Subject: Hydraulic motor for augers, conveyors and sweepers

Hello,

We build augers, belt conveyors and sweepers for farms and yards. We need a low-speed, high-torque hydraulic motor that drives them directly, 5,000 a year. It must run equally well both ways when the two hoses are swapped.

Our pumps give 45 L/min. At 140 bar between the ports we need at least 110 N·m, and at least 550 rpm under that load. The relief valve is set to 200 bar. Return pressure reaches 60 bar, and we don't want a third hose for that. Machines with motors in series go higher; there we accept a drain hose, G1/4. Belts and chains pull sideways on the shaft with up to 3 kN at the middle of the key. We expect 1,500 working hours. The oil is mineral, ISO VG 46, filtered to 25 µm, from -20 to 80 °C. The machines stand outdoors in dust and mud.

The mounting is SAE J744 A, two-bolt: an 82.55 mm pilot, 3 mm high, and 1/2 inch bolts 106.4 mm apart. Some machines have four bolts on an 82.55 mm circle, and the same body should suit those too. Our hubs need a 1 inch straight shaft, 42 mm beyond the pilot, with a Woodruff 808 key centred 17.5 mm from the end and a 1/4-20 UNC end thread. Hose ports are ISO 1179 G1/2, both on one side.

Behind the mounting face there is 160 mm. Apart from the mounting ears, the body must pass through a 125 mm square opening. One fitter holds the motor while starting the bolts, so keep it under 8 kg.

We aim for a factory cost of about 400 dollars. Our partner is a machine shop with an iron foundry. It has no form grinder and no gear shaper.

Regards,
Purchasing, machine division

The designer's answer:

**How much oil a turn**

Torque and speed pull the displacement in opposite directions. With 85% of the ideal torque reaching the shaft, 110 N·m at 140 bar needs 2π × 110 / (0.85 × 14) = 58 cm³ a turn. With a tenth of the oil lost to leakage, 550 rpm from 45 L/min allows about 74 cm³. I choose 65.5 cm³. That gives 14 × 65.5 / 2π = 146 N·m in theory, about 125 in practice, and 687 rpm unloaded. At the relief valve's 200 bar the ideal torque is 208 N·m, which is the worst case for everything that turns.

**Getting 65 cm³ into a short body**

An inner rotor with six lobes, running in seven rollers, makes seven chambers. If rotor and ring both turned on fixed centres, six chambers would fill per shaft turn. Each fills by 104 mm² of area, so the gear set would have to be 105 mm wide. With the ring held still and the rotor's centre orbiting, the rotor makes six orbits for each turn, and 7 × 6 = 42 chambers fill. Then 15 mm of width is enough. The fixed-centre set would leave only 55 of the 160 mm for covers, bearings, seals and flange, so I take the orbiting one.

The rotor's centre runs 2.25 mm off the axis. I use loose rollers rather than lobes cut in the ring: fixed lobes would need a hard, ground inside profile, and the shop has no form grinder. Seven 15 mm pockets can simply be bored in ductile iron. The rollers are turned, hardened and ground 100Cr6, sorted by size to set the play at the lobes.

The rotor still has a profile. It is 100Cr6, hard right through, with its lobes wire-cut and polished after hardening. I estimate 88 minutes of wire time for each. That is the dearest operation in the motor.

**Valve and bearings in one bore**

The valve has to follow the orbit. A separate disc behind the gear set can be pressed against its seat and take up wear, but it needs a ported plate, a disc and its own drive, all with fine faces. The cost target decides against it. I cut the valve into the output shaft instead. A 39.97 mm spool turns in a 40 mm bore in the housing. Two ring grooves carry the oil of ports A and B, and twelve slots between them open to A and B in turn. Seven slanted windows lead from the bore to the chambers. The land between two slots is 5.63 mm wide and a window 5.5 mm, so each window is shut with 0.07 mm of lap a side.

The same bore carries the side load. Needle bearings beside the spool would have more play than the spool has, so the spool would touch first. The plain lands are 19 mm long in front and 11.5 mm behind, with their middles 56.25 mm apart. For 3 kN at the key, the front land carries 3 × 124.75 / 56.25 = 6.7 kN, or 8.8 MPa, and the rear one 3.7 kN, or 7.9 MPa.

**From an orbiting rotor to a fixed shaft**

A link with a twelve-tooth spline at each end rocks between rotor and shaft. Over 64.5 mm the 2.25 mm offset is a tilt of 2°. Its waist is 17.5 mm: 125 N·m gives 119 MPa in torsion, and 208 N·m gives 198 MPa. The teeth carry 125 / 0.0105 = 11.9 kN. Link and shaft are case-hardened 20MnCr5. The link is hobbed. The shaft's blind spline is broached, for want of a shaper, with chip room behind it.

A loose 2 mm spacer keeps the link off the end cover. The spline also sets the timing. One tooth off, the motor runs backward, so the fitter times the rotor by the keyseat.

**Leakage without a third hose**

Leakage collects round the link. Two ball check valves in the housing's rear face let it into whichever port has the lower pressure. The shaft seal and the thrust bearing then see only return pressure. At 60 bar on the 28 mm seal journal, the shaft is pushed outward with 3.7 kN. An axial needle bearing takes that. The G1/4 drain in the cover is plugged unless motors run in series.

**The stack and its bolts**

The housing, a hardened wear plate, the stator and the end cover are clamped together. If 200 bar filled the whole 98.4 mm circle of the O-ring groove, it would push with 152 kN. Seven M8 bolts of class 8.8 reach only about 149 kN at their proof load. In class 12.9, tightened to 32 kN each, they give 224 kN. They sit in line with the oil ways, between the rollers, which keeps the stator to 104 mm across.

The wear plate and the cover are hardened 42CrMo4 with ground faces, because the rotor slides on both. Rotor and rollers are 14.97 mm wide in a 15 mm stator.

**A mounting that can change**

A flange in one piece with the housing would save a joint, but every mounting would need its own body. The flange is therefore separate, centred by a spigot and held by four M8 screws. At 28 kN each, less 10.5 kN of oil at 60 bar, friction at 0.12 on a 32 mm radius holds 390 N·m. Four scallops in the neck leave room for the bolts of the other mounting. The neck is 82.5 mm across at the flange, so a 1/2 inch nut, 11 mm to its corners, fits between the neck and the hole's centre 53.2 mm out.

Housing and flange are sand-cast ductile iron. At 5,000 a year the patterns pay, and the iron serves as the bearing. The housing has 1° of draft from its rear face and takes a core. Its windows are drilled and reamed at 35° through the open rear end.

Bought parts are the seals with their backup ring and shim, the O-rings, thrust bearing, balls, key, bolts, screws, washers and plug.

**Assembly**

The check seats are pressed into the housing with their loose balls, then the shaft and thrust bearing go in from the front. The flange follows with its seals and four screws. The motor is turned over for the link, wear plate, stator, rotor, rollers, spacer and cover, each joint with its O-ring. The seven bolts are tightened crosswise on sealing washers. Plug and key come last.

**Check against the brief**

- Torque, 110 N·m: about 125 expected; to be tested.
- Speed, 550 rpm under load: about 620 expected; to be tested.
- Both directions: met in layout, as slots and check valves serve either port. Equal running is to be tested.
- 200 bar: the clamp holds, 224 kN against 152, and still 168 if tightening falls a quarter short; tightness and the strength of the castings are to be tested.
- 60 bar return without a third hose: provided for by the check valves and a 150 bar shaft seal; to be tested.
- Side pull, 3 kN: 8.8 MPa on average over the front land, and more at its edge as the shaft bends. The oil film is thin at low speed; its thickness and the shaft's bending fatigue have to be worked out, then tested. If the film fails, the front land must be longer.
- 1,500 hours: to be tested. I estimate 2,000 hours for the thrust bearing at 70 bar and 690 rpm. The rollers' contact stress, about 1,750 MPa, also needs a life test. The link's teeth carry 19.8 kN at 208 N·m, and their stress is still to be calculated.
- Length, 160 mm: met, 145 with bolt heads. Where the drain is used, its fitting has 23 mm behind the cover. That a fitting with its hose goes into that isn't shown: a low one must be chosen and measured, or the buyer asked for more room.
- 125 mm opening: met, 106 x 110 mm.
- 8 kg: met, 7.1 kg.
- Pilot, holes, key, end thread, ports and drain: met, to the sizes given: pilot 82.55 x 3 mm, 13.5 mm holes 106.4 mm apart, an 808 key 17.5 mm from the end, 1/4-20 UNC, two G1/2 on one side, and G1/4.
- Shaft, 1 inch straight for 42 mm: met. With the dust seal flush with the pilot's face, the seals' lead-in would take the first 3.4 mm and leave a hub only 38.6. So the seal sits 3.4 mm deep in the flange, and the lead-in ends at the pilot's face.
- Four-bolt mounting: missed for now. The body is ready, but that flange is still to be drawn, and the model doesn't have it. The buyer must first name its pilot and bolt size.
- Dust, mud and temperature: a dust seal, NBR seals and paint; to be tested. Mud can pack into the 3.4 mm recess in front of the dust seal. If that wears the lip, the recess needs a rubber slinger on the shaft.
- 5,000 a year: cast bodies and bar-turned parts suit it, but the wire time is the bottleneck. At 88 minutes each it takes about 7,300 hours a year, or 20 hours every day on one machine. The shop needs at least two, or must buy the cutting in; either has to be priced against the 400 dollars.
- Cost: not costed. The valve in the shaft, the plain bearings and the bored stator serve it. The wire-cut rotor works against it. Castings, machining and bought parts must be priced too before the 400 dollars can be judged.

Some weak spots stay open. The spool can't take up its own wear, and its gap of 0.015 mm a side is finer than the filter. The life test must therefore run on oil filtered to 25 µm; if the spool wears too fast, the buyer has to be asked for a finer filter. The two splines leave about 1.4° of play at the shaft, which delays the valve a little on reversing. Nothing holds a standing load: it creeps through leakage, so a winch needs its own brake. So does a conveyor that climbs, or its loaded belt could run back on someone: the motor isn't released for those until the machine has a brake that holds the full belt without oil pressure, at extra cost.

design.py (build123d, millimetres) builds the pieces and their assembly, and ends with product, the parts list, where each made piece names the folder of its shop programs.

FILE: design.py
"""Orbital hydraulic motor, 65 cm3/rev: a roller gear set, timed by a spool valve on the output shaft."""

from math import acos, asin, cos, degrees, pi, radians, sin, sqrt, tan

from build123d import *


# Ratings: 7 chambers x 6 orbits x 104 mm2 x 15 mm a turn; 146 N m in theory at 140 bar; 687 rpm at 45 L/min unloaded
# Two check valves hold the case at the lower port's pressure; if that stays over 70 bar (motors in series), the drain is piped to the tank
DISPLACEMENT, WORKING_BAR, INLET_BAR, TORQUE = 65.5, 140, 200, 125

# Gear set
CHAMBERS = 7
LOBES = CHAMBERS - 1
FRONT = -90  # direction of the first chamber, its oil way and its bolt
ECCENTRICITY, TIP_PLAY = 2.25, 0.005
ROLLER_CIRCLE, POCKET_D = 60.5, 15
ROLLER_D = POCKET_D - 0.03  # rollers are sorted in steps of 0.005 and picked to set the play at the lobes; this is the middle one
CHAMBER_D = 57
OIL_CIRCLE, OIL_D = 59, 6

# Stack behind the housing
COVER_D, COVER_T, COVER_EDGE = 102, 13, 1.2
STATOR_D, STATOR_T = 104, 15
PLATE_D, PLATE_T = 103, 4.5
EDGE = 0.5
BOLT_CIRCLE, BOLT_HEAD = 82, 8  # ASME B18.2.5M twelve-point head
PLATE_BORE, PLATE_HOLE = 28, 9
ROTOR_T = STATOR_T - 0.03  # rotor and rollers; the bolts' clamp takes up a part of this end play
BOLT_L, BOLT_HOLE, WASHER_T = 45, 8.5, 1
BOLT_FLANGE, WASHER_D, BOLT_SEAT_D, BOLT_SEAT_H = 13, 14, 15, 1
CORD, BODY_RING_D, FLANGE_RING_D = 2, 94, 44  # O-rings
RING_GROOVE_D, RING_GROOVE_W, RING_GROOVE_H = 98.4, 2.7, 1.5
BLEED_D, BLEED_W, BLEED_H = 88.5, 2.5, 1  # a ring through the bolt holes leads leakage from each joint to the case
DRAIN_D, DRAIN_PITCH = 13.157, 1.337  # ISO 1179 G1/4
DRAIN_RING_BORE, DRAIN_RING_D, DRAIN_RING_T, DRAIN_RECESS = 11.6, 16.5, 1.5, 1.15  # the seal under the plug's collar

# Housing, from its rear face
HOUSING_L, DRAFT = 89.5, 1
BELL_D, BELL_H = 106, 23
NECK_D, NECK_Z = 82.5, 29.5
SCALLOP_D, SCALLOP_H = 12, 3.5  # room for the bolts of the four-hole flange that the housing also takes
BORE = 40  # valve sleeve and plain bearing in one: the spool runs on an oil film, on the lands outside its galleries
RECESS_D = 45  # leads the case's oil round the end of the spool
MOUTH_D, MOUTH_H = 47.2, 16  # centres the thrust bearing's housing washer and the flange
LEAD_D, LEAD_H = MOUTH_D + 1.5, 1.3  # a lead-in wider than the flange's O-ring
PAD_W, PAD_L, PAD_Y = 38, 72, 57
PORT_D, PORT_PITCH, PORT_DRILL = 20.955, 1.814, 19  # ISO 1179 G1/2
PORT_THREAD, PORT_DEPTH = 19, 22  # 14.5 of full thread, and the tap's lead
PORTS = [53, 17]  # A, B
VALVE_Z, OIL_DEPTH = 33.5, 51
WINDOW_D, SLANT = 5.5, 35  # drilled and reamed through the open rear end, at that angle to the axis
M8, M8_PITCH, M8_DRILL, M8_THREAD, M8_DEPTH = 8, 1.25, 6.8, 16, 18.5

# Check valves from the case to galleries A and B, in the housing's rear face between the oil ways
CHECK_ANGLES, CHECK_CIRCLE = [-FRONT - 360 / CHAMBERS, -FRONT + 360 / CHAMBERS], 64
CHECK_BORE, CHECK_DEPTH, CHANNEL_W, CHANNEL_L = 9, 9.5, 12, 38
RETURN_D, RETURN_DEPTH, CROSS_D = 4, 38, 3.5
RETURN_CIRCLE = CHECK_CIRCLE - RETURN_D  # off the valve's axis, so that the lifted ball cannot shut it
SEAT_D, SEAT_L, SEAT_SUNK = CHECK_BORE + 0.03, 8.5, 0.1  # pressed in, and backed by the wear plate
SEAT_HOLE, SEAT_Z, BALL_D, BALL_ROOM = 3, 3.9, 5, 6
BALL_Z = SEAT_SUNK + SEAT_Z + sqrt(BALL_D**2 - SEAT_HOLE**2) / 2
BALL_LIFT = CHECK_DEPTH - BALL_Z - BALL_D / 2
ROOM_DEPTH = SEAT_L - SEAT_Z - (BALL_ROOM - SEAT_HOLE) / 2 / tan(radians(59))

# Flange, from the face that lies on the housing
FLANGE_T, FLANGE_D, FLANGE_L = 15, 95, 131
EAR_ANGLE, EAR_R = 30, 7
MOUNT_SPACING, MOUNT_HOLE = 106.4, 13.5  # SAE J744 A, two-bolt, with a motor's holes for 1/2 inch bolts
PILOT_D, PILOT_H, RELIEF_W = 82.55, 3, 3  # SAE J744 A, short pilot
SCREW_CIRCLE, SCREWS, SCREW_SEAT_D = 64, 4, 13.5
DUST_D = 34
SCREW_L, SCREW_SEAT_H, SCREW_SINK = 20, 10, 9.3  # the sink clears the fillet under the head
SPIGOT_D, SPIGOT_L = MOUTH_D - 0.03, 7
SPIGOT_GROOVE_D, SPIGOT_GROOVE_Z = MOUTH_D - 2 * RING_GROOVE_H, -4
SEAL_D, SEAL_W, BACKUP_T, SHIM_T = 38, 6, 1.5, 0.5
SEAL_DEPTH = SEAL_W + BACKUP_T + SHIM_T + 0.3
THROAT_D, DUST_W, DUST_SINK = 28.5, 4, 3.4  # the sink leaves room for the shaft's lead-in below the pilot's face

# Shaft, from its rear end
SHAFT_D, SHAFT_OUT = 25.4, 42  # 1 inch straight keyed
JOURNAL_D, JOURNAL_SINK = 28, 3.1  # the lead-in ends at the pilot's face, so that a hub has the whole 42
CONE_H, CONE_R = 2.6, 2  # 27 degrees with rounded edges: the seals' lips ride up it
SPOOL_D = BORE - 0.03
KEY_W, KEY_D, KEY_H, KEYSEAT_H = 6.35, 25.4, 11.1, 8.35  # ANSI B17.2 Woodruff 808; the seat's depth is from the shaft's crown: 28.15 over the key
KEY_FROM_END, END_SINK = 17.5, 8
KEY_TIGHT = 0.02  # the key is sold that much over its size, and is tapped in
END_D, END_PITCH, END_DRILL, END_THREAD, END_DEPTH = 6.35, 1.27, 5.1, 13, 15.5  # 1/4-20 UNC
END_PLAY = 0.25  # 0.12 to 0.5 over the tolerances of housing, spigot, spool and thrust bearing
THRUST_BORE, THRUST_D, THRUST_WASHER_T, THRUST_CAGE_T = 30, 47, 3, 2  # AXK 3047
SHAFT_WASHER_D, HOUSING_WASHER_BORE = 46.6, 32
STEP_D, STEP_H = THRUST_BORE - 0.02, 5.5
GALLERY_D, GALLERY_W, GALLERY_SPACING = 33, 10, 31
SLOT_W, SLOT_CUTTER = 4.8, 20  # the land between two slots laps a window by 0.07 a side
SLOT_RUN = (GALLERY_SPACING - GALLERY_W) / 2
VENT_D, VENT_CROSS_D, VENT_Z = 8, 3, 81.5  # leads leakage from the shaft seal to the rear
NOTCH_W = 4  # across the rear end: lets it on to the check valves
HOLLOW_D, HOLLOW_L = 27, 61
SOCKET_FROM, SOCKET_TO = 49, 58  # the inside spline

# Involute splines and drive link
TEETH, MODULE, SHIFT = 12, 1.75, 0.3
PRESSURE_ANGLE = 25  # such splines have 30, which no hob here cuts
SOCKET_MINOR, SOCKET_MAJOR, SOCKET_PLAY = 20, 25.2, 0.15  # the link's tilt takes up this play
LINK_BACKLASH = 0.1  # off the link's teeth: room for the quench, and for a stator that sits off centre on its bolts
LINK_TIP, LINK_ROOT = 24.5, MODULE * (TEETH - 2.5 + 2 * SHIFT)  # stub teeth
LINK_SPAN, LINK_WAIST, LINK_TOOTH_W = 64.5, 17.5, 9
LINK_NOSE, LINK_NECK = 6.5, 7.5  # from the middle of a head to its end and to the waist
TIP_DROP, CROWN_R = 0.3, 80
LINK_TILT = degrees(asin(ECCENTRICITY / LINK_SPAN))
LINK_LIFT = 0.35  # the tilted end stands on its rim
SPACER_D, SPACER_BORE, SPACER_T = SOCKET_MINOR - 0.1, 10, 2  # keeps the rocking link off the cover and its drain

# Heights in the motor, which stands on its bolt heads
Z_COVER = BOLT_HEAD + WASHER_T - BOLT_SEAT_H
Z_STATOR = Z_COVER + COVER_T
Z_PLATE = Z_STATOR + STATOR_T
Z_HOUSING = Z_PLATE + PLATE_T
Z_FLANGE = Z_HOUSING + HOUSING_L
Z_ROTOR = Z_STATOR + STATOR_T / 2
Z_PIVOT = Z_STATOR + SPACER_T + LINK_LIFT + LINK_NOSE + LINK_SPAN * cos(radians(LINK_TILT))
PILOT_TOP = FLANGE_T + PILOT_H
DUST_Z = PILOT_TOP - DUST_SINK - DUST_W
SPOOL_L = HOUSING_L - SPIGOT_L - 2 * THRUST_WASHER_T - THRUST_CAGE_T - END_PLAY
JOURNAL_END = HOUSING_L + PILOT_TOP - JOURNAL_SINK
SHAFT_L = HOUSING_L + PILOT_TOP + SHAFT_OUT
KEY_CENTRE = (SHAFT_D / 2 - KEYSEAT_H + KEY_D / 2, 0, SHAFT_L - KEY_FROM_END)
GALLERIES = [VALVE_Z + GALLERY_SPACING / 2, VALVE_Z - GALLERY_SPACING / 2]

TURNED = 5
LOBE_ANGLE = FRONT + TURNED
ORBIT_ANGLE = FRONT - LOBES * TURNED
TIMING = 90 / LOBES  # from a lobe to the key and the first slot: oil at A turns the shaft clockwise, seen from its end

UP = (Align.CENTER, Align.CENTER, Align.MIN)
DOWN = (Align.CENTER, Align.CENTER, Align.MAX)


def polar(radius, angle):
    return radius * cos(radians(angle)), radius * sin(radians(angle))


def seven(circle, start=FRONT):
    return PolarLocations(circle / 2, CHAMBERS, start)


def spots(circle, count=CHAMBERS, start=FRONT):
    """The places of a hole circle, as (x, y)."""
    return [polar(circle / 2, start + k * 360 / count) for k in range(count)]


def rim(part, diameter):
    """The round edges of that diameter."""
    return [e for e in part.edges().filter_by(GeomType.CIRCLE) if abs(2 * e.radius - diameter) < 1e-3]


def turned(*points, mode=Mode.ADD):
    """Revolves an outline of (radius, z) about z."""
    with BuildSketch(Plane.XZ, mode=Mode.PRIVATE) as section:
        Polygon(*points, align=None)
    return revolve(section.sketch, Axis.Z, mode=mode)


def joint_grooves(face):
    """The O-ring groove and the bleed ring, in the joint face at that height."""
    for outside, width, depth in ((RING_GROOVE_D, RING_GROOVE_W, RING_GROOVE_H), (BLEED_D, BLEED_W, BLEED_H)):
        inner, outer = outside / 2 - width, outside / 2
        turned((inner, face - depth), (outer, face - depth), (outer, face + depth), (inner, face + depth), mode=Mode.SUBTRACT)


def blind_hole(plane, diameter, depth):
    """A drilled hole with its 118 degree point, into the face that the plane lies on."""
    point = diameter / 2 / tan(radians(59))
    with BuildSketch(Plane.XZ, mode=Mode.PRIVATE) as section:
        Polygon((0, 0), (0, -depth - point), (diameter / 2, -depth), (diameter / 2, 0), align=None)
    add(plane.location * revolve(section.sketch, Axis.Z, mode=Mode.PRIVATE), mode=Mode.SUBTRACT)


def spline_flank(root, tip, backlash=0, points=3):
    """Points of an involute flank, as radius and angle from the middle of the tooth."""
    pitch, base = MODULE * TEETH, MODULE * TEETH * cos(radians(PRESSURE_ANGLE))
    involute = lambda d: tan(acos(base / d)) - acos(base / d)
    thickness = MODULE * (pi / 2 + 2 * SHIFT * tan(radians(PRESSURE_ANGLE))) - backlash
    start = max(root, base)
    diameters = [start + (tip - start) * k / (points - 1) for k in range(points)]
    return [(d / 2, degrees(thickness / pitch + involute(pitch) - involute(d))) for d in diameters]


def spline_outline(root, tip, backlash=0):
    flank = spline_flank(root, tip, backlash)
    with BuildSketch(mode=Mode.PRIVATE) as outline:
        with BuildLine():
            lower = ThreePointArc(*[polar(r, -a) for r, a in flank])
            upper = ThreePointArc(*[polar(r, a) for r, a in flank])
            ThreePointArc(lower @ 1, (tip / 2, 0), upper @ 1)
            Polyline(lower @ 0, (0, 0), upper @ 0)
        tooth = make_face(mode=Mode.PRIVATE)
        Circle(root / 2)
        with PolarLocations(0, TEETH):
            add(tooth)
    return outline.sketch


def broach_outline(start=0, major=SOCKET_MAJOR):
    """The corners of a broach that cuts the inside splines out to that diameter."""
    flank = spline_flank(SOCKET_MINOR - 0.2, major, -SOCKET_PLAY, points=6)
    tooth = [(r, -a) for r, a in flank] + [(major / 2, 0)] + flank[::-1]
    return [polar(r, start + k * 360 / TEETH + a) for k in range(TEETH) for r, a in tooth]


def lobe_point(angle):
    """The rotor's outline: a shortened epicycloid, offset inward by the roller's radius."""
    big, small = Vector(polar(ROLLER_CIRCLE / 2, angle)), Vector(polar(ECCENTRICITY, CHAMBERS * angle))
    return big + small - (big + small * CHAMBERS).normalized() * (ROLLER_D / 2 + TIP_PLAY)


def housing_body(stock=0):
    """The cast outside, with machining stock on its three flat faces."""
    slope, top, half = tan(radians(DRAFT)), HOUSING_L + stock, PAD_W / 2
    with BuildPart(mode=Mode.PRIVATE) as pad:  # carries the ports
        with BuildSketch(Plane.XZ) as section:
            Polygon((-half - stock * slope, -stock), (half + stock * slope, -stock), (half - PAD_L * slope, PAD_L), (PAD_L * slope - half, PAD_L), align=None)
            fillet(section.vertices().group_by(Axis.Y)[-1], 14)
        extrude(amount=-PAD_Y - stock)
    with BuildPart() as body:
        with BuildSketch(Plane.XZ) as section:
            Polygon((0, -stock), (BELL_D / 2 + stock * slope, -stock), (BELL_D / 2 - BELL_H * slope, BELL_H),
                    (NECK_D / 2 + (HOUSING_L - NECK_Z) * slope, NECK_Z), (NECK_D / 2 - stock * slope, top), (0, top), align=None)
            fillet(section.vertices().filter_by(lambda v: v.Y == BELL_H), 2)
            fillet(section.vertices().filter_by(lambda v: v.Y == NECK_Z), 4)
        revolve(axis=Axis.Z)
        add(pad.part)
        fillet([e for e in body.edges(Select.NEW) if e.center().Z > 0], 3)
    return body.part


def slanted(angle, z, circle, forward=1):
    """A hole from the bore out to a passage on that circle: where it starts, the way it points, and its length."""
    way = Vector(*polar(sin(radians(SLANT)), angle), forward * cos(radians(SLANT)))
    return Vector(*polar(BORE / 2, angle), z), way, (circle - BORE) / 2 / sin(radians(SLANT))


def windows():
    return [slanted(FRONT + k * 360 / CHAMBERS, VALVE_Z, OIL_CIRCLE) for k in range(CHAMBERS)]


def returns():
    """From each gallery to its check valve: A is drilled through the front end, B through the rear."""
    return [slanted(angle, z, RETURN_CIRCLE, forward) for angle, z, forward in zip(CHECK_ANGLES, GALLERIES, (-1, 1))]


def make_housing():
    body = housing_body()
    with BuildPart() as housing:
        add(body)
        bore, recess, mouth, step = BORE / 2, RECESS_D / 2, MOUTH_D / 2, HOUSING_L - MOUTH_H
        turned((0, 0), (recess, 0), (recess, BLEED_H), (bore + EDGE, BLEED_H), (bore, BLEED_H + EDGE), (bore, step - EDGE), (bore + EDGE, step),
               (mouth, step), (mouth, HOUSING_L - LEAD_H), (LEAD_D / 2, HOUSING_L), (0, HOUSING_L), mode=Mode.SUBTRACT)
        joint_grooves(0)
        rear = Location((0, 0, 0), (180, 0, 0))
        for angle in CHECK_ANGLES:
            with BuildSketch(Plane.XY.rotated((0, 0, angle))):  # a channel from the bore, over the valve, to the bleed ring
                SlotCenterPoint((CHANNEL_L / 2, 0), (CHANNEL_L, 0), CHANNEL_W)
            extrude(amount=BLEED_H, mode=Mode.SUBTRACT)
            with Locations(polar(CHECK_CIRCLE / 2, angle)):
                Cylinder(CHECK_BORE / 2, CHECK_DEPTH, align=UP, mode=Mode.SUBTRACT)
            blind_hole(Plane(Pos(polar(RETURN_CIRCLE / 2, angle)) * rear), RETURN_D, RETURN_DEPTH)
        for place in seven(BOLT_CIRCLE).locations:
            with Locations(place * rear):
                Hole(M8 / 2, M8_THREAD)
            blind_hole(Plane(place * rear), M8_DRILL, M8_DEPTH)
        for place in seven(OIL_CIRCLE).locations:
            blind_hole(Plane(place * rear), OIL_D, OIL_DEPTH)
        for holes, diameter in ((windows(), WINDOW_D), (returns(), CROSS_D)):
            for at, way, length in holes:
                blind_hole(Plane(at - way * diameter, z_dir=-way), diameter, diameter + length)
        for place in PolarLocations(SCREW_CIRCLE / 2, SCREWS).locations:
            with Locations(Pos(Z=HOUSING_L) * place):
                Hole(M8 / 2, M8_THREAD)
            blind_hole(Plane(Pos(Z=HOUSING_L) * place), M8_DRILL, M8_DEPTH)
        with Locations((0, 0, HOUSING_L)), PolarLocations(PILOT_D / 2, 4, 45):
            Hole(SCALLOP_D / 2, SCALLOP_H)
        for port, gallery in zip(PORTS, GALLERIES):
            with Locations(Plane((0, PAD_Y, port), z_dir=(0, 1, 0))):
                CounterBoreHole(PORT_DRILL / 2, PORT_D / 2, PORT_THREAD, PORT_DEPTH)
            with Locations(Plane((0, 0, gallery), z_dir=(0, 1, 0))):
                Cylinder(GALLERY_W / 2, PAD_Y, align=UP, mode=Mode.SUBTRACT)
    return housing.part


def flange_outline():
    """A diamond round the middle circle, its points cut off by a larger one."""
    middle = FLANGE_D / 2
    with BuildSketch(mode=Mode.PRIVATE) as outline:
        Circle(middle)
        for side in (1, -1):
            x, y = polar(middle, 90 - EAR_ANGLE)
            Polygon((side * x, side * y), (side * x, -side * y), (side * middle / sin(radians(EAR_ANGLE)), 0), align=None)
        Circle(FLANGE_L / 2, mode=Mode.INTERSECT)
        fillet(outline.vertices().filter_by(lambda v: abs(v.X) > middle and abs(v.Y) > 1), EAR_R)
    return outline.sketch


def flange_body():
    """The cast plate, drafted from its mounting face."""
    with BuildPart() as body:
        with BuildSketch(Plane.XY.offset(FLANGE_T)):
            add(flange_outline())
        extrude(amount=-FLANGE_T, taper=2 * DRAFT)
        fillet(body.edges().group_by(Axis.Z)[0], 1.5)
    return body.part


def make_flange():
    body = flange_body()
    with BuildPart() as flange:
        add(body)
        with Locations((0, 0, FLANGE_T)):
            Torus((PILOT_D + RELIEF_W) / 2, RELIEF_W / 2, mode=Mode.SUBTRACT)
            Cylinder(PILOT_D / 2, PILOT_H, align=UP)
        chamfer(flange.edges().group_by(Axis.Z)[-1], 1)
        Cylinder(SPIGOT_D / 2, SPIGOT_L, align=DOWN)
        chamfer(flange.edges().group_by(Axis.Z)[0], EDGE)
        with BuildSketch(Plane.XY.offset(SPIGOT_GROOVE_Z)):
            Circle(MOUTH_D / 2)
            Circle(SPIGOT_GROOVE_D / 2, mode=Mode.SUBTRACT)
        extrude(amount=RING_GROOVE_W / 2, both=True, mode=Mode.SUBTRACT)
        seal, dust, throat, back = SEAL_D / 2, DUST_D / 2, THROAT_D / 2, SEAL_DEPTH - SPIGOT_L
        turned((0, -SPIGOT_L), (seal + 0.3, -SPIGOT_L), (seal, 0.8 - SPIGOT_L), (seal, back), (throat, back), (throat, DUST_Z),
               (dust, DUST_Z), (dust, PILOT_TOP - 0.3), (dust + 0.3, PILOT_TOP), (0, PILOT_TOP), mode=Mode.SUBTRACT)
        with Locations((0, 0, PILOT_TOP)), PolarLocations(SCREW_CIRCLE / 2, SCREWS):
            CounterBoreHole(BOLT_HOLE / 2, SCREW_SEAT_D / 2, SCREW_SEAT_H)
        chamfer([edge for edge in rim(flange, BOLT_HOLE) if edge.center().Z > 1], (SCREW_SINK - BOLT_HOLE) / 2)
        with GridLocations(MOUNT_SPACING, 0, 2, 1):
            Hole(MOUNT_HOLE / 2)
    return flange.part


def seal_cone():
    """The lead-in from the keyed end up to the seal journal, as (radius, z): a round, a cone and a round."""
    end, journal, top = SHAFT_D / 2, JOURNAL_D / 2, JOURNAL_END + CONE_H
    with BuildLine(mode=Mode.PRIVATE) as line:
        FilletPolyline((end, top + 1), (end, top), (journal, JOURNAL_END), (journal, JOURNAL_END - 1), radius=CONE_R)
    return line.edges().sort_by(Axis.Y, reverse=True)[1:-1]


def make_shaft():
    spool, journal, end, cone = SPOOL_D / 2, JOURNAL_D / 2, SHAFT_D / 2, seal_cone()
    low, *_, high = cone.vertices().sort_by(Axis.Y)
    with BuildPart() as shaft:
        with BuildSketch(Plane.XZ):
            with BuildLine():
                Polyline((end, high.Y), (end, SHAFT_L - 1), (end - 1, SHAFT_L), (0, SHAFT_L), (0, 0), (spool - EDGE, 0), (spool, 1),
                         (spool, SPOOL_L - 1), (spool - EDGE, SPOOL_L), (STEP_D / 2, SPOOL_L), (STEP_D / 2, SPOOL_L + STEP_H - 1),
                         (journal, SPOOL_L + STEP_H), (journal, low.Y))
                add(cone)
            make_face()
            with Locations(*[(spool, z) for z in GALLERIES]):
                Rectangle(SPOOL_D - GALLERY_D, GALLERY_W, mode=Mode.SUBTRACT)
        revolve(axis=Axis.Z)
        # Twelve valve slots, open to gallery A and to gallery B in turn
        for k in range(2 * LOBES):
            side = -1 if k % 2 else 1
            with BuildSketch(Plane.XZ.rotated((0, 0, k * 180 / LOBES))):
                with Locations(((GALLERY_D + SLOT_CUTTER) / 2, VALVE_Z + side * SLOT_RUN / 2)):
                    SlotCenterToCenter(SLOT_RUN, SLOT_CUTTER, rotation=90)
            extrude(amount=SLOT_W / 2, both=True, mode=Mode.SUBTRACT)
        # Room for the link, its spline, and chip room behind that
        hollow, minor = HOLLOW_D / 2, SOCKET_MINOR / 2
        turned((0, 0), (hollow + EDGE, 0), (hollow, EDGE), (hollow, SOCKET_FROM - 2), (minor, SOCKET_FROM), (minor, SOCKET_TO),
               (hollow, SOCKET_TO), (hollow, HOLLOW_L), (0, HOLLOW_L), mode=Mode.SUBTRACT)
        with BuildSketch():
            add(spline_outline(SOCKET_MINOR, SOCKET_MAJOR, -SOCKET_PLAY), rotation=TIMING)
        extrude(amount=SOCKET_TO, mode=Mode.SUBTRACT)
        blind_hole(Plane.XY.reverse(), VENT_D, VENT_Z + VENT_CROSS_D / 2)
        with Locations(Plane((0, 0, VENT_Z), z_dir=(0, 1, 0))):
            Cylinder(VENT_CROSS_D / 2, JOURNAL_D, align=UP, mode=Mode.SUBTRACT)
        Box(BORE, NOTCH_W, BLEED_H, align=UP, mode=Mode.SUBTRACT)
        with Locations(KEY_CENTRE):
            Cylinder(KEY_D / 2, KEY_W, rotation=(90, 0, 0), mode=Mode.SUBTRACT)
        with Locations((0, 0, SHAFT_L)):
            CounterSinkHole(END_D / 2, END_SINK / 2, END_THREAD, 90)
        blind_hole(Plane.XY.offset(SHAFT_L), END_DRILL, END_DEPTH)
    return shaft.part


def make_link():
    """Its origin is the middle of the spline that rocks in the shaft."""
    tip, waist, half = LINK_TIP / 2, LINK_WAIST / 2, LINK_TOOTH_W / 2
    with BuildPart() as teeth:  # each flank is crowned to an arc, so that they can rock
        for z in (-LINK_NECK, 0, LINK_NECK):
            with BuildSketch(Plane.XY.offset(z)):
                add(spline_outline(LINK_ROOT, LINK_TIP + 0.2, LINK_BACKLASH + z**2 / CROWN_R))
        loft()
    with BuildPart() as link:
        with BuildSketch(Plane.XZ):
            with BuildLine():
                Polyline((tip - TIP_DROP, half), (waist, LINK_NOSE), (0, LINK_NOSE), (0, -LINK_NECK), (waist, -LINK_NECK), (tip - TIP_DROP, -half))
                ThreePointArc((tip - TIP_DROP, -half), (tip, 0), (tip - TIP_DROP, half))
            make_face()
        revolve(axis=Axis.Z)
        add(teeth.part, mode=Mode.INTERSECT)
        with Locations((0, 0, -LINK_NECK)):
            Cylinder(waist, LINK_SPAN / 2 - LINK_NECK, align=DOWN)
        mirror(about=Plane.XY.offset(-LINK_SPAN / 2))
    return link.part


def make_rotor():
    with BuildPart() as rotor:
        with BuildSketch():
            with BuildLine():
                Spline(*[lobe_point(angle) for angle in range(0, 360, 2)], periodic=True)
            make_face()
        extrude(amount=ROTOR_T / 2, both=True)
        with Locations((0, 0, -ROTOR_T / 2), Location((0, 0, ROTOR_T / 2), (180, 0, 0))):
            Cone(SOCKET_MINOR / 2 + EDGE, SOCKET_MINOR / 2, EDGE, align=UP, mode=Mode.SUBTRACT)
        with BuildSketch():
            add(spline_outline(SOCKET_MINOR, SOCKET_MAJOR, -SOCKET_PLAY))
        extrude(amount=ROTOR_T / 2, both=True, mode=Mode.SUBTRACT)
    return rotor.part


def make_link_spacer():
    with BuildPart() as spacer:
        Cylinder(SPACER_D / 2, SPACER_T, align=UP)
        chamfer(rim(spacer, SPACER_D), 0.2)
        Hole(SPACER_BORE / 2)
    return spacer.part


def make_check_seat():
    with BuildPart() as seat:
        outside = SEAT_D / 2
        turned((0, 0), (outside - 0.2, 0), (outside, 0.2), (outside, SEAT_L - 1), (outside - 0.3, SEAT_L), (0, SEAT_L))
        Hole(SEAT_HOLE / 2)
        blind_hole(Plane.XY.offset(SEAT_L), BALL_ROOM, ROOM_DEPTH)
        Box(SEAT_D + 1, BLEED_W, BLEED_H, align=UP, mode=Mode.SUBTRACT)  # lets the oil in over the wear plate
    return seat.part


def make_roller():
    with BuildPart() as roller:
        Cylinder(ROLLER_D / 2, ROTOR_T)
        chamfer(roller.edges().filter_by(GeomType.CIRCLE), 0.2)
    return roller.part


def make_stator():
    with BuildPart() as stator:
        Cylinder(STATOR_D / 2, STATOR_T, align=UP)
        chamfer(rim(stator, STATOR_D), EDGE)
        Hole(CHAMBER_D / 2)
        with seven(ROLLER_CIRCLE, -FRONT):
            Hole(POCKET_D / 2)
        with seven(OIL_CIRCLE):
            Hole(OIL_D / 2)
        with seven(BOLT_CIRCLE):
            Hole(BOLT_HOLE / 2)
        joint_grooves(STATOR_T)
    return stator.part


def make_wear_plate():
    with BuildPart() as plate:
        with BuildSketch():
            Circle(PLATE_D / 2)
            Circle(PLATE_BORE / 2, mode=Mode.SUBTRACT)
            with seven(OIL_CIRCLE):
                Circle(OIL_D / 2, mode=Mode.SUBTRACT)
            with seven(BOLT_CIRCLE):
                Circle(PLATE_HOLE / 2, mode=Mode.SUBTRACT)
        extrude(amount=PLATE_T)
    return plate.part


def make_end_cover():
    with BuildPart() as cover:
        Cylinder(COVER_D / 2, COVER_T, align=UP)
        chamfer(cover.edges().sort_by(Axis.Z)[-1], EDGE)
        chamfer(cover.edges().sort_by(Axis.Z)[0], COVER_EDGE)
        Hole(DRAIN_D / 2)
        with seven(BOLT_CIRCLE), Locations(Rot(180, 0, 0)):
            CounterBoreHole(BOLT_HOLE / 2, BOLT_SEAT_D / 2, BOLT_SEAT_H)
        joint_grooves(COVER_T)
    return cover.part




def make_ring(bore, outside, thickness):
    with BuildPart() as ring:
        Cylinder(outside / 2, thickness, align=UP)
        Hole(bore / 2)
    return ring.part


def make_o_ring(bore):
    with BuildPart() as ring:
        Torus((bore + CORD) / 2, CORD / 2)
    return ring.part


def make_key():
    with BuildPart() as key:
        with BuildSketch(Plane.XZ):
            Circle(KEY_D / 2)
            split(bisect_by=Plane.YZ.offset(KEY_H - KEY_D / 2), keep=Keep.BOTTOM)
        extrude(amount=(KEY_W + KEY_TIGHT) / 2, both=True)
        chamfer(key.faces().sort_by(Axis.X)[-1].edges(), 0.3)
    return key.part


def make_bolt():
    with BuildPart() as bolt:
        with BuildSketch():
            RegularPolygon(M8 / 2, 6, major_radius=False)
            RegularPolygon(M8 / 2, 6, major_radius=False, rotation=30)
        extrude(amount=BOLT_HEAD)
        turned((0, 0), (5, 0), (5, BOLT_HEAD - 2.5), (4.2, BOLT_HEAD - 0.8), (3, BOLT_HEAD), (0, BOLT_HEAD), mode=Mode.INTERSECT)
        turned((0, -BOLT_L), (M8 / 2 - 0.6, -BOLT_L), (M8 / 2, 0.6 - BOLT_L), (M8 / 2, 0), (BOLT_FLANGE / 2, 0), (BOLT_FLANGE / 2, 1.2), (3.5, 2.5), (0, 2.5))
    return bolt.part


def make_screw():
    with BuildPart() as screw:
        Cylinder(6.5, M8, align=UP)
        chamfer(screw.edges().group_by(Axis.Z)[-1], 0.8)
        Cylinder(M8 / 2, SCREW_L, align=DOWN)
        chamfer(screw.edges().group_by(Axis.Z)[0], 0.6)
        with BuildSketch(Plane.XY.offset(M8)):
            RegularPolygon(3, 6, major_radius=False)
        extrude(amount=-4.4, mode=Mode.SUBTRACT)
    return screw.part


def make_drain_plug():
    with BuildPart() as plug:
        thread, neck, ring = DRAIN_D / 2, DRAIN_RING_BORE / 2, DRAIN_RING_D / 2
        turned((0, -12), (thread - 0.9, -12), (thread, -11.1), (thread, -2), (neck, -2), (neck, DRAIN_RECESS), (ring, DRAIN_RECESS),
               (ring, 0), (9.5, 0), (9.5, 4.5), (9, 5), (0, 5))
        with BuildSketch(Plane.XY.offset(5)):
            RegularPolygon(3, 6, major_radius=False)
        extrude(amount=-7, mode=Mode.SUBTRACT)
    return plug.part


def make_ball():
    with BuildPart() as ball:
        Sphere(BALL_D / 2)
    return ball.part


def make_thrust_cage():
    with BuildPart() as cage:
        Cylinder(THRUST_D / 2 - 0.1, THRUST_CAGE_T - 0.6)
        Hole(THRUST_BORE / 2 + 0.05)
        with PolarLocations((THRUST_BORE + THRUST_D) / 4, 24):
            Cylinder(THRUST_CAGE_T / 2, 5, rotation=(0, 90, 0))
    return cage.part


def make_shaft_seal():
    """The air side is at z = 0; the lip faces the oil below."""
    lip, case = JOURNAL_D / 2, SEAL_D / 2
    with BuildPart() as seal:
        turned((lip + 0.3, 0), (case, 0), (case, -SEAL_W), (case - 1.3, -SEAL_W), (case - 1.3, -2), (lip + 2, -2),
               (lip + 2, -4.8), (lip + 0.6, -4.8), (lip - 0.2, -4), (lip + 0.3, -2.5))
    return seal.part


def make_dust_seal():
    lip, case = JOURNAL_D / 2, DUST_D / 2
    with BuildPart() as seal:
        turned((lip + 0.8, 0), (case, 0), (case, DUST_W), (lip + 1.4, DUST_W), (lip + 1.4, 2), (lip + 1, 2),
               (lip + 0.8, DUST_W - 0.5), (lip - 0.1, DUST_W - 1.5), (lip + 0.3, 1))
    return seal.part


if __name__ == "__main__":
    flip = Rot(180, 0, 0)
    on_shaft = Pos(Z=Z_HOUSING) * Rot(Z=LOBE_ANGLE + TIMING)
    rotor_at = (*polar(ECCENTRICITY, ORBIT_ANGLE), Z_ROTOR)
    link_place = Pos(Z=Z_PIVOT) * Rot(Z=ORBIT_ANGLE) * Rot(Y=-LINK_TILT) * Rot(Z=LOBE_ANGLE - ORBIT_ANGLE)
    checks = {f"check {port}": polar(CHECK_CIRCLE / 2, angle) for port, angle in zip("AB", CHECK_ANGLES)}
    body_rings = [Z_STATOR - RING_GROOVE_H + CORD / 2, Z_PLATE - RING_GROOVE_H + CORD / 2, Z_HOUSING + RING_GROOVE_H - CORD / 2]
    z_thrust, z_shim = Z_HOUSING + SPOOL_L, Z_FLANGE - SPIGOT_L + SEAL_DEPTH - SHIM_T
    z_cage = z_thrust + THRUST_WASHER_T + THRUST_CAGE_T / 2
    roller, bolt, screw, seat, ball = make_roller(), make_bolt(), make_screw(), make_check_seat(), make_ball()
    washer, body_ring = make_ring(M8 + 0.2, WASHER_D, WASHER_T), make_o_ring(BODY_RING_D)

    assembly = Compound(children=[
        Pos(Z=Z_HOUSING) * make_housing(),  # Housing-1
        Pos(Z=Z_FLANGE) * make_flange(),  # Flange-1
        on_shaft * make_shaft(),  # Output shaft-1
        on_shaft * Pos(KEY_CENTRE) * make_key(),  # Woodruff key-1
        link_place * make_link(),  # Drive link-1
        Pos(rotor_at) * Rot(Z=LOBE_ANGLE) * make_rotor(),  # Rotor-1
        Pos(*rotor_at[:2], Z_STATOR) * make_link_spacer(),  # Link spacer-1
        *[Pos(Z=Z_ROTOR) * place * roller for place in seven(ROLLER_CIRCLE, -FRONT).locations],  # Roller
        Pos(Z=Z_PLATE) * make_wear_plate(),  # Wear plate-1
        Pos(Z=Z_STATOR) * make_stator(),  # Stator-1
        Pos(Z=Z_COVER) * make_end_cover(),  # End cover-1
        *[Pos(Z=BOLT_HEAD) * place * flip * bolt for place in seven(BOLT_CIRCLE).locations],  # Stack bolt
        *[Pos(Z=BOLT_HEAD) * place * washer for place in seven(BOLT_CIRCLE).locations],  # Sealing washer
        *[Pos(Z=z) * body_ring for z in body_rings],  # Body O-ring
        Pos(Z=Z_COVER) * flip * make_drain_plug(),  # Drain plug-1
        Pos(Z=Z_COVER - DRAIN_RECESS) * make_ring(DRAIN_RING_BORE, DRAIN_RING_D, DRAIN_RING_T),  # Drain sealing ring-1
        *[Pos(x, y, Z_HOUSING + SEAT_SUNK) * seat for x, y in checks.values()],  # Check seat
        *[Pos(x, y, Z_HOUSING + BALL_Z) * ball for x, y in checks.values()],  # Check ball
        Pos(Z=z_thrust) * make_ring(THRUST_BORE, SHAFT_WASHER_D, THRUST_WASHER_T),  # Thrust shaft washer-1
        Pos(Z=z_cage) * make_thrust_cage(),  # Thrust needle cage-1
        Pos(Z=z_thrust + THRUST_WASHER_T + THRUST_CAGE_T) * make_ring(HOUSING_WASHER_BORE, THRUST_D, THRUST_WASHER_T),  # Thrust housing washer-1
        Pos(Z=z_shim) * make_ring(THROAT_D - 0.2, SEAL_D - 0.1, SHIM_T),  # Seal shim-1
        Pos(Z=z_shim - BACKUP_T) * make_ring(JOURNAL_D + 0.1, SEAL_D - 0.1, BACKUP_T),  # Backup ring-1
        Pos(Z=z_shim - BACKUP_T) * make_shaft_seal(),  # Shaft seal-1
        Pos(Z=Z_FLANGE + DUST_Z) * make_dust_seal(),  # Dust seal-1
        Pos(Z=Z_FLANGE + SPIGOT_GROOVE_Z) * make_o_ring(FLANGE_RING_D),  # Flange O-ring-1
        *[Pos(Z=Z_FLANGE + PILOT_TOP - SCREW_SEAT_H) * place * screw for place in PolarLocations(SCREW_CIRCLE / 2, SCREWS).locations],  # Flange screw
    ])

    def copies(name, count):
        return [f"{name}-{k + 1}" for k in range(count)]

    def put(names, way, travel=60):
        return {"put": names, "from": [0, 0, way], "travel": travel}

    PAINT = "#333438 paint"  # outside only: bores, threads and joint faces are masked
    THRUST_BEARING = "axial needle bearing AXK 3047 with washers WS and GS 81106, 30 x 47 x 8"
    DRAIN_PLUG = "screw plug ISO 1179-2 form E G1/4 with NBR profile seal, hexagon socket 6, 400 bar"
    link_axis = list(Plane(link_place).z_dir)
    oil = {"of": "mineral oil", "bar": INLET_BAR, "bore": SLOT_W}
    port_a, port_b = ([0, PAD_Y - 3, Z_HOUSING + z] for z in PORTS)
    chamber = [[x, y, Z_ROTOR] for x, y in spots(OIL_CIRCLE)]
    case = [0, 0, Z_HOUSING + VENT_Z - VENT_D]
    slot_walls = [list(Vector(SPOOL_D / 2 - 1, side * SLOT_W / 2, VALVE_Z).rotate(Axis.Z, k * 180 / LOBES)) for k in range(2 * LOBES) for side in (1, -1)]

    product = {
        "name": "Orbital hydraulic motor, 65 cm3/rev",
        "yearly": 5000,
        "pieces": {
            "Housing": {"folder": "housing", "material": "ductile iron", "finish": PAINT},
            "Flange": {"folder": "flange", "material": "ductile iron", "finish": PAINT},
            "Output shaft": {"folder": "output_shaft", "material": "case-hardening steel 20MnCr5", "finish": "blackened steel"},
            "Drive link": {"folder": "drive_link", "material": "case-hardening steel 20MnCr5", "finish": "steel"},
            # Hard right through, as a bearing's race; the lobes are then wire-cut and polished, for want of a form grinder
            "Rotor": {"folder": "rotor", "material": "bearing steel 100Cr6", "finish": "ground steel"},
            "Link spacer": {"folder": "link_spacer", "material": "bearing steel 100Cr6", "finish": "steel"},
            "Roller": {"folder": "roller", "material": "bearing steel 100Cr6", "finish": "ground steel"},
            "Stator": {"folder": "stator", "material": "ductile iron GJS-600", "finish": PAINT},
            "Wear plate": {"folder": "wear_plate", "material": "alloy steel 42CrMo4", "finish": PAINT},
            "End cover": {"folder": "end_cover", "material": "alloy steel 42CrMo4", "finish": PAINT},
            "Check seat": {"folder": "check_seat", "material": "free-cutting steel 11SMnPb30", "finish": "steel"},
            "Check ball": {"bought": "BALL 5"},
            "Woodruff key": {"bought": "Woodruff key ANSI B17.2 no. 808, 6.35 x 25.4", "material": "steel C45", "finish": "bright steel"},
            "Stack bolt": {"bought": "twelve-point flange bolt M8 x 45, class 12.9", "material": "alloy steel 42CrMo4", "finish": "blackened steel",
                           "threads": [{"male": True, "d": M8, "pitch": M8_PITCH, "from": [0, 0, 22 - BOLT_L], "to": [0, 0, -BOLT_L]}]},
            "Sealing washer": {"bought": "hardened steel sealing washer 8.2 x 14 x 1, 300 HV, soft tin plating", "material": "steel C45", "finish": "bright steel"},
            "Flange screw": {"bought": "ISO4762 M8x20 12.9 with thread-lock patch", "finish": "blackened steel"},
            "Body O-ring": {"bought": "ORING 94x2", "material": "rubber NBR"},
            "Flange O-ring": {"bought": "ORING 44x2", "material": "rubber NBR"},
            "Drain plug": {"bought": DRAIN_PLUG, "material": "free-cutting steel 11SMnPb30", "finish": "zinc steel",
                           "threads": [{"male": True, "d": DRAIN_D, "pitch": DRAIN_PITCH, "from": [0, 0, -2], "to": [0, 0, -12]}]},
            "Drain sealing ring": {"bought": DRAIN_PLUG, "material": "rubber NBR", "finish": "black rubber"},
            "Thrust shaft washer": {"bought": THRUST_BEARING, "material": "bearing steel 100Cr6", "finish": "ground steel"},
            "Thrust needle cage": {"bought": THRUST_BEARING, "material": "bearing steel 100Cr6", "finish": "bright steel"},
            "Thrust housing washer": {"bought": THRUST_BEARING, "material": "bearing steel 100Cr6", "finish": "ground steel"},
            "Shaft seal": {"bought": "high-pressure rotary shaft seal 28 x 38 x 6, NBR, 150 bar", "material": "rubber NBR", "finish": "black rubber"},
            "Backup ring": {"bought": "PTFE backup ring 28 x 38 x 1.5", "material": "PTFE", "finish": "white plastic"},
            "Seal shim": {"bought": "steel shim ring 28.3 x 38 x 0.5", "material": "spring steel", "finish": "bright steel"},
            "Dust seal": {"bought": "steel-cased dust lip seal 28 x 34 x 4, NBR", "material": "rubber NBR", "finish": "black rubber"},
        },
        "bodies": {
            "frame": ["Housing-1"],
            "shaft": ["Output shaft-1", "Woodruff key-1", "Thrust shaft washer-1"],
            "thrust cage": ["Thrust needle cage-1"],
            "orbit": ["Link spacer-1"],
            "rotor": ["Rotor-1"],
            "link": ["Drive link-1"],
            "check A": ["Check ball-1"],
            "check B": ["Check ball-2"],
        },
        "joins": [
            ["Woodruff key-1", "Output shaft-1", "press"],
            *[[name, "Housing-1", "press"] for name in copies("Check seat", 2)],
            ["Shaft seal-1", "Flange-1", "press"],  # both seals are sold oversize, and drawn as fitted
            ["Dust seal-1", "Flange-1", "press"],
        ],
        "joints": [
            {"name": "shaft", "type": "hinge", "on": "frame", "moves": "shaft", "at": [0, 0, Z_HOUSING + VALVE_Z], "axis": [0, 0, 1]},
            {"name": "thrust cage", "type": "hinge", "on": "frame", "moves": "thrust cage", "at": [0, 0, z_cage], "axis": [0, 0, 1]},
            {"name": "orbit", "type": "hinge", "on": "frame", "moves": "orbit", "at": [0, 0, Z_ROTOR], "axis": [0, 0, 1]},
            {"name": "rotor", "type": "hinge", "on": "orbit", "moves": "rotor", "at": rotor_at, "axis": [0, 0, 1]},
            {"name": "link", "type": "hinge", "on": "orbit", "moves": "link", "at": [0, 0, Z_PIVOT], "axis": link_axis},
            *[{"name": name, "type": "slide", "on": "frame", "moves": name, "at": [x, y, Z_HOUSING + BALL_Z], "axis": [0, 0, 1],
               "range": [0, BALL_LIFT], "holds_by": "load"} for name, (x, y) in checks.items()],
        ],
        "stops": [{"joint": name, "at": lift, "between": [f"Check ball-{k}", stop]}
                  for k, name in enumerate(checks, 1) for lift, stop in ((0, f"Check seat-{k}"), (BALL_LIFT, "Housing-1"))],
        # The rotor rolls in all seven rollers; link and shaft turn with it one to one, but the link's angle counts from the orbit
        "couples": [
            {"follows": "rotor", "drive": "orbit", "ratio": -CHAMBERS / LOBES, "between": ["Rotor-1", "Roller-1"], "planet": True},
            {"follows": "link", "drive": "rotor", "ratio": 1, "between": ["Drive link-1", "Rotor-1"]},
            {"follows": "shaft", "drive": "link", "ratio": 1 / CHAMBERS, "between": ["Output shaft-1", "Drive link-1"]},
        ],
        "order": [
            put(["Housing-1"], 1),
            {"group": "check A", "steps": [put(["Check seat-1"], 1), put(["Check ball-1"], 1)]},  # a tap on the ball coins its seat
            {"group": "check B", "steps": [put(["Check seat-2"], 1), put(["Check ball-2"], 1)]},
            put(["@check A"], -1),
            put(["@check B"], -1),
            put(["Output shaft-1"], 1, 100),
            put(["Thrust shaft washer-1", "Thrust needle cage-1", "Thrust housing washer-1"], 1, 90),
            {"group": "flange", "steps": [put(["Flange-1"], 1), put(["Dust seal-1"], 1), put(["Seal shim-1"], -1), put(["Backup ring-1"], -1),
                                          put(["Shaft seal-1"], -1), put(["Flange O-ring-1"], -1)]},
            put(["@flange"], 1, 80),
            put(copies("Flange screw", SCREWS), 1),  # 35 N m, 28 kN each, on dry faces: friction holds three times the torque
            put(["Drive link-1"], -1, 90),
            put(["Body O-ring-3"], -1),
            {"put": ["Wear plate-1"], "path": [[*rotor_at[:2], -1], [0, 0, -40]]},
            {"group": "stator", "steps": [put(["Stator-1"], 1), put(["Body O-ring-2"], 1)]},
            put(["@stator"], -1),
            put(["Rotor-1"], -1),  # timed by the keyseat: on the next tooth the motor runs the other way
            put(copies("Roller", CHAMBERS), -1),
            put(["Link spacer-1"], -1),
            {"group": "cover", "steps": [put(["End cover-1"], 1), put(["Body O-ring-1"], 1)]},
            put(["@cover"], -1),
            put(copies("Sealing washer", CHAMBERS), -1),
            put(copies("Stack bolt", CHAMBERS), -1),  # oiled, crosswise to 40 N m: 224 kN in all, against 85 kN of oil at 200 bar in and 60 out
            put(["Drain plug-1", "Drain sealing ring-1"], -1),
            {"put": ["Woodruff key-1"], "from": [*polar(1, LOBE_ANGLE + TIMING), 0], "travel": 20},
        ],
        "show": [{"move": {"check B": BALL_LIFT}, "seconds": 0.2}, {"move": {"orbit": LOBES * 360}, "seconds": 6, "steady": True}],
        # Of the 0.02 between a lobe and its seated roller, profile, pocket and roller take 0.016 at worst; windows and slots stay within their lap
        "tolerances": {
            "Stator": {"datums": [[0, 40, 0], [STATOR_D / 2, 0, STATOR_T / 2]], "features": [
                {"at": [0, 42, STATOR_T], "place": 0.005},
                *[{"at": [x, y, STATOR_T / 2], "d": POCKET_D, "size": "H6", "position": 0.02} for x, y in spots(ROLLER_CIRCLE, start=-FRONT)]]},
            "Roller": {"datums": [[0, 0, -ROTOR_T / 2]], "features": [
                {"at": [0, 0, ROTOR_T / 2], "place": 0.005}, {"at": [ROLLER_D / 2, 0, 0], "size": [-0.003, 0.003], "ra": 0.2}]},
            "Rotor": {"general": "ISO 2768-mK; lobes: profile +-0.003, Ra 0.2",
                      "datums": [[18, 0, -ROTOR_T / 2]], "features": [{"at": [18, 0, ROTOR_T / 2], "place": 0.005}]},
            "Output shaft": {"datums": [[0, 16, 0], [0, SPOOL_D / 2, 6], [8, KEY_W / 2, KEY_CENTRE[2]]], "features": [
                *[{"at": [*polar(SPOOL_D / 2, TIMING), z], "size": "js5", "ra": 0.2} for z in (6, VALVE_Z, SPOOL_L - 6)],
                *[{"at": wall, "place": 0.03} for wall in slot_walls],
                {"at": [17, 0, SPOOL_L], "place": 0.03}, {"at": [SHAFT_D / 2 - KEYSEAT_H, 0, KEY_CENTRE[2]], "position": 0.1},
                {"at": [-JOURNAL_D / 2, 0, HOUSING_L], "size": "h8", "ra": 0.4}, {"at": [-SHAFT_D / 2, 0, KEY_CENTRE[2]], "size": "h7"}]},
            "Housing": {"datums": [[0, 33, 0], [BORE / 2, 0, 6]], "features": [
                {"at": [BORE / 2, 0, GALLERIES[0]], "size": "JS5", "ra": 0.4},
                {"at": [MOUTH_D / 2, 0, HOUSING_L - 5], "size": "H8"}, {"at": [39, 0, HOUSING_L], "place": 0.05},
                *[{"at": list(at + way * WINDOW_D), "d": WINDOW_D, "size": "H8", "position": 0.06} for at, way, _ in windows()],
                *[{"at": [x, y, CHECK_DEPTH / 2], "d": CHECK_BORE, "size": "H7"} for x, y in checks.values()],
                *[{"at": [x, y, HOUSING_L - 5], "d": M8, "position": 0.1} for x, y in spots(SCREW_CIRCLE, SCREWS)]]},
            "Check seat": {"datums": [[0, 3, 0]], "features": [{"at": [SEAT_D / 2, 0, SEAT_L / 2], "size": "js7"}]},
            "Flange": {"datums": [[50, 15, 0], [SPIGOT_D / 2, 0, -1]], "features": [
                {"at": [SPIGOT_D / 2, 0, -1], "size": "h7"}, {"at": [21, 0, -SPIGOT_L], "place": 0.05},
                *[{"at": [x, y, 3], "d": BOLT_HOLE, "position": 0.1} for x, y in spots(SCREW_CIRCLE, SCREWS)],
                {"at": [PILOT_D / 2, 0, FLANGE_T + 1], "size": "h8"}, {"at": [SEAL_D / 2, 0, -2], "size": "H8"}, {"at": [DUST_D / 2, 0, PILOT_TOP - 2], "size": "H8"}]},
        },
        "spec": {
            "size": [FLANGE_L, BELL_D / 2 + PAD_Y, Z_HOUSING + SHAFT_L],
            "grams": 7100,
            "rpm": 690,
            "celsius": [-20, 80],
            # A motor's SAE A face has the pump's pilot diameter and hole spacing, but larger holes, a lower pilot and a thicker shaft
            "mates": [["Flange-1", "SAE A pump", [0, 0, Z_FLANGE + FLANGE_T], [0, 0, -1]], ["Output shaft-1", "keyed shaft 1 in"],
                      ["End cover-1", "G1/4 port", [0, 0, Z_COVER], [0, 0, -1]],
                      *[["Housing-1", "G1/2 port", [0, PAD_Y, Z_HOUSING + z], [0, 1, 0]] for z in PORTS]],
            "work": [{"drive": "orbit", "by": "fluid", "out": "shaft", "travel": 360 / LOBES, "newtons": 1000 * TORQUE,
                      "rated": round(100 * WORKING_BAR * DISPLACEMENT / (2 * pi * LOBES))}],
            "loads": [{"joint": "shaft", "newton_metres": TORQUE}, {"in": "Housing-1", "bar": INLET_BAR},
                      {"on": "Output shaft-1", "newtons": 3000, "way": [1, 0, 0], "at": [0, 0, Z_HOUSING + KEY_CENTRE[2]]}],
            # No oil passes straight from port to port: A fills the growing chambers, the shrinking ones empty into B
            "flows": [{**oil, "in": port_a, "out": chamber[5]}, {**oil, "in": chamber[1], "out": port_b},
                      *[{**oil, "bore": BLEED_W, "in": case, "out": port, "open": {name: BALL_LIFT}, "shut": {name: 0}} for name, port in zip(checks, (port_a, port_b))]],
        },
        "stands": False,
        "mounted": ["Flange-1"],
    }
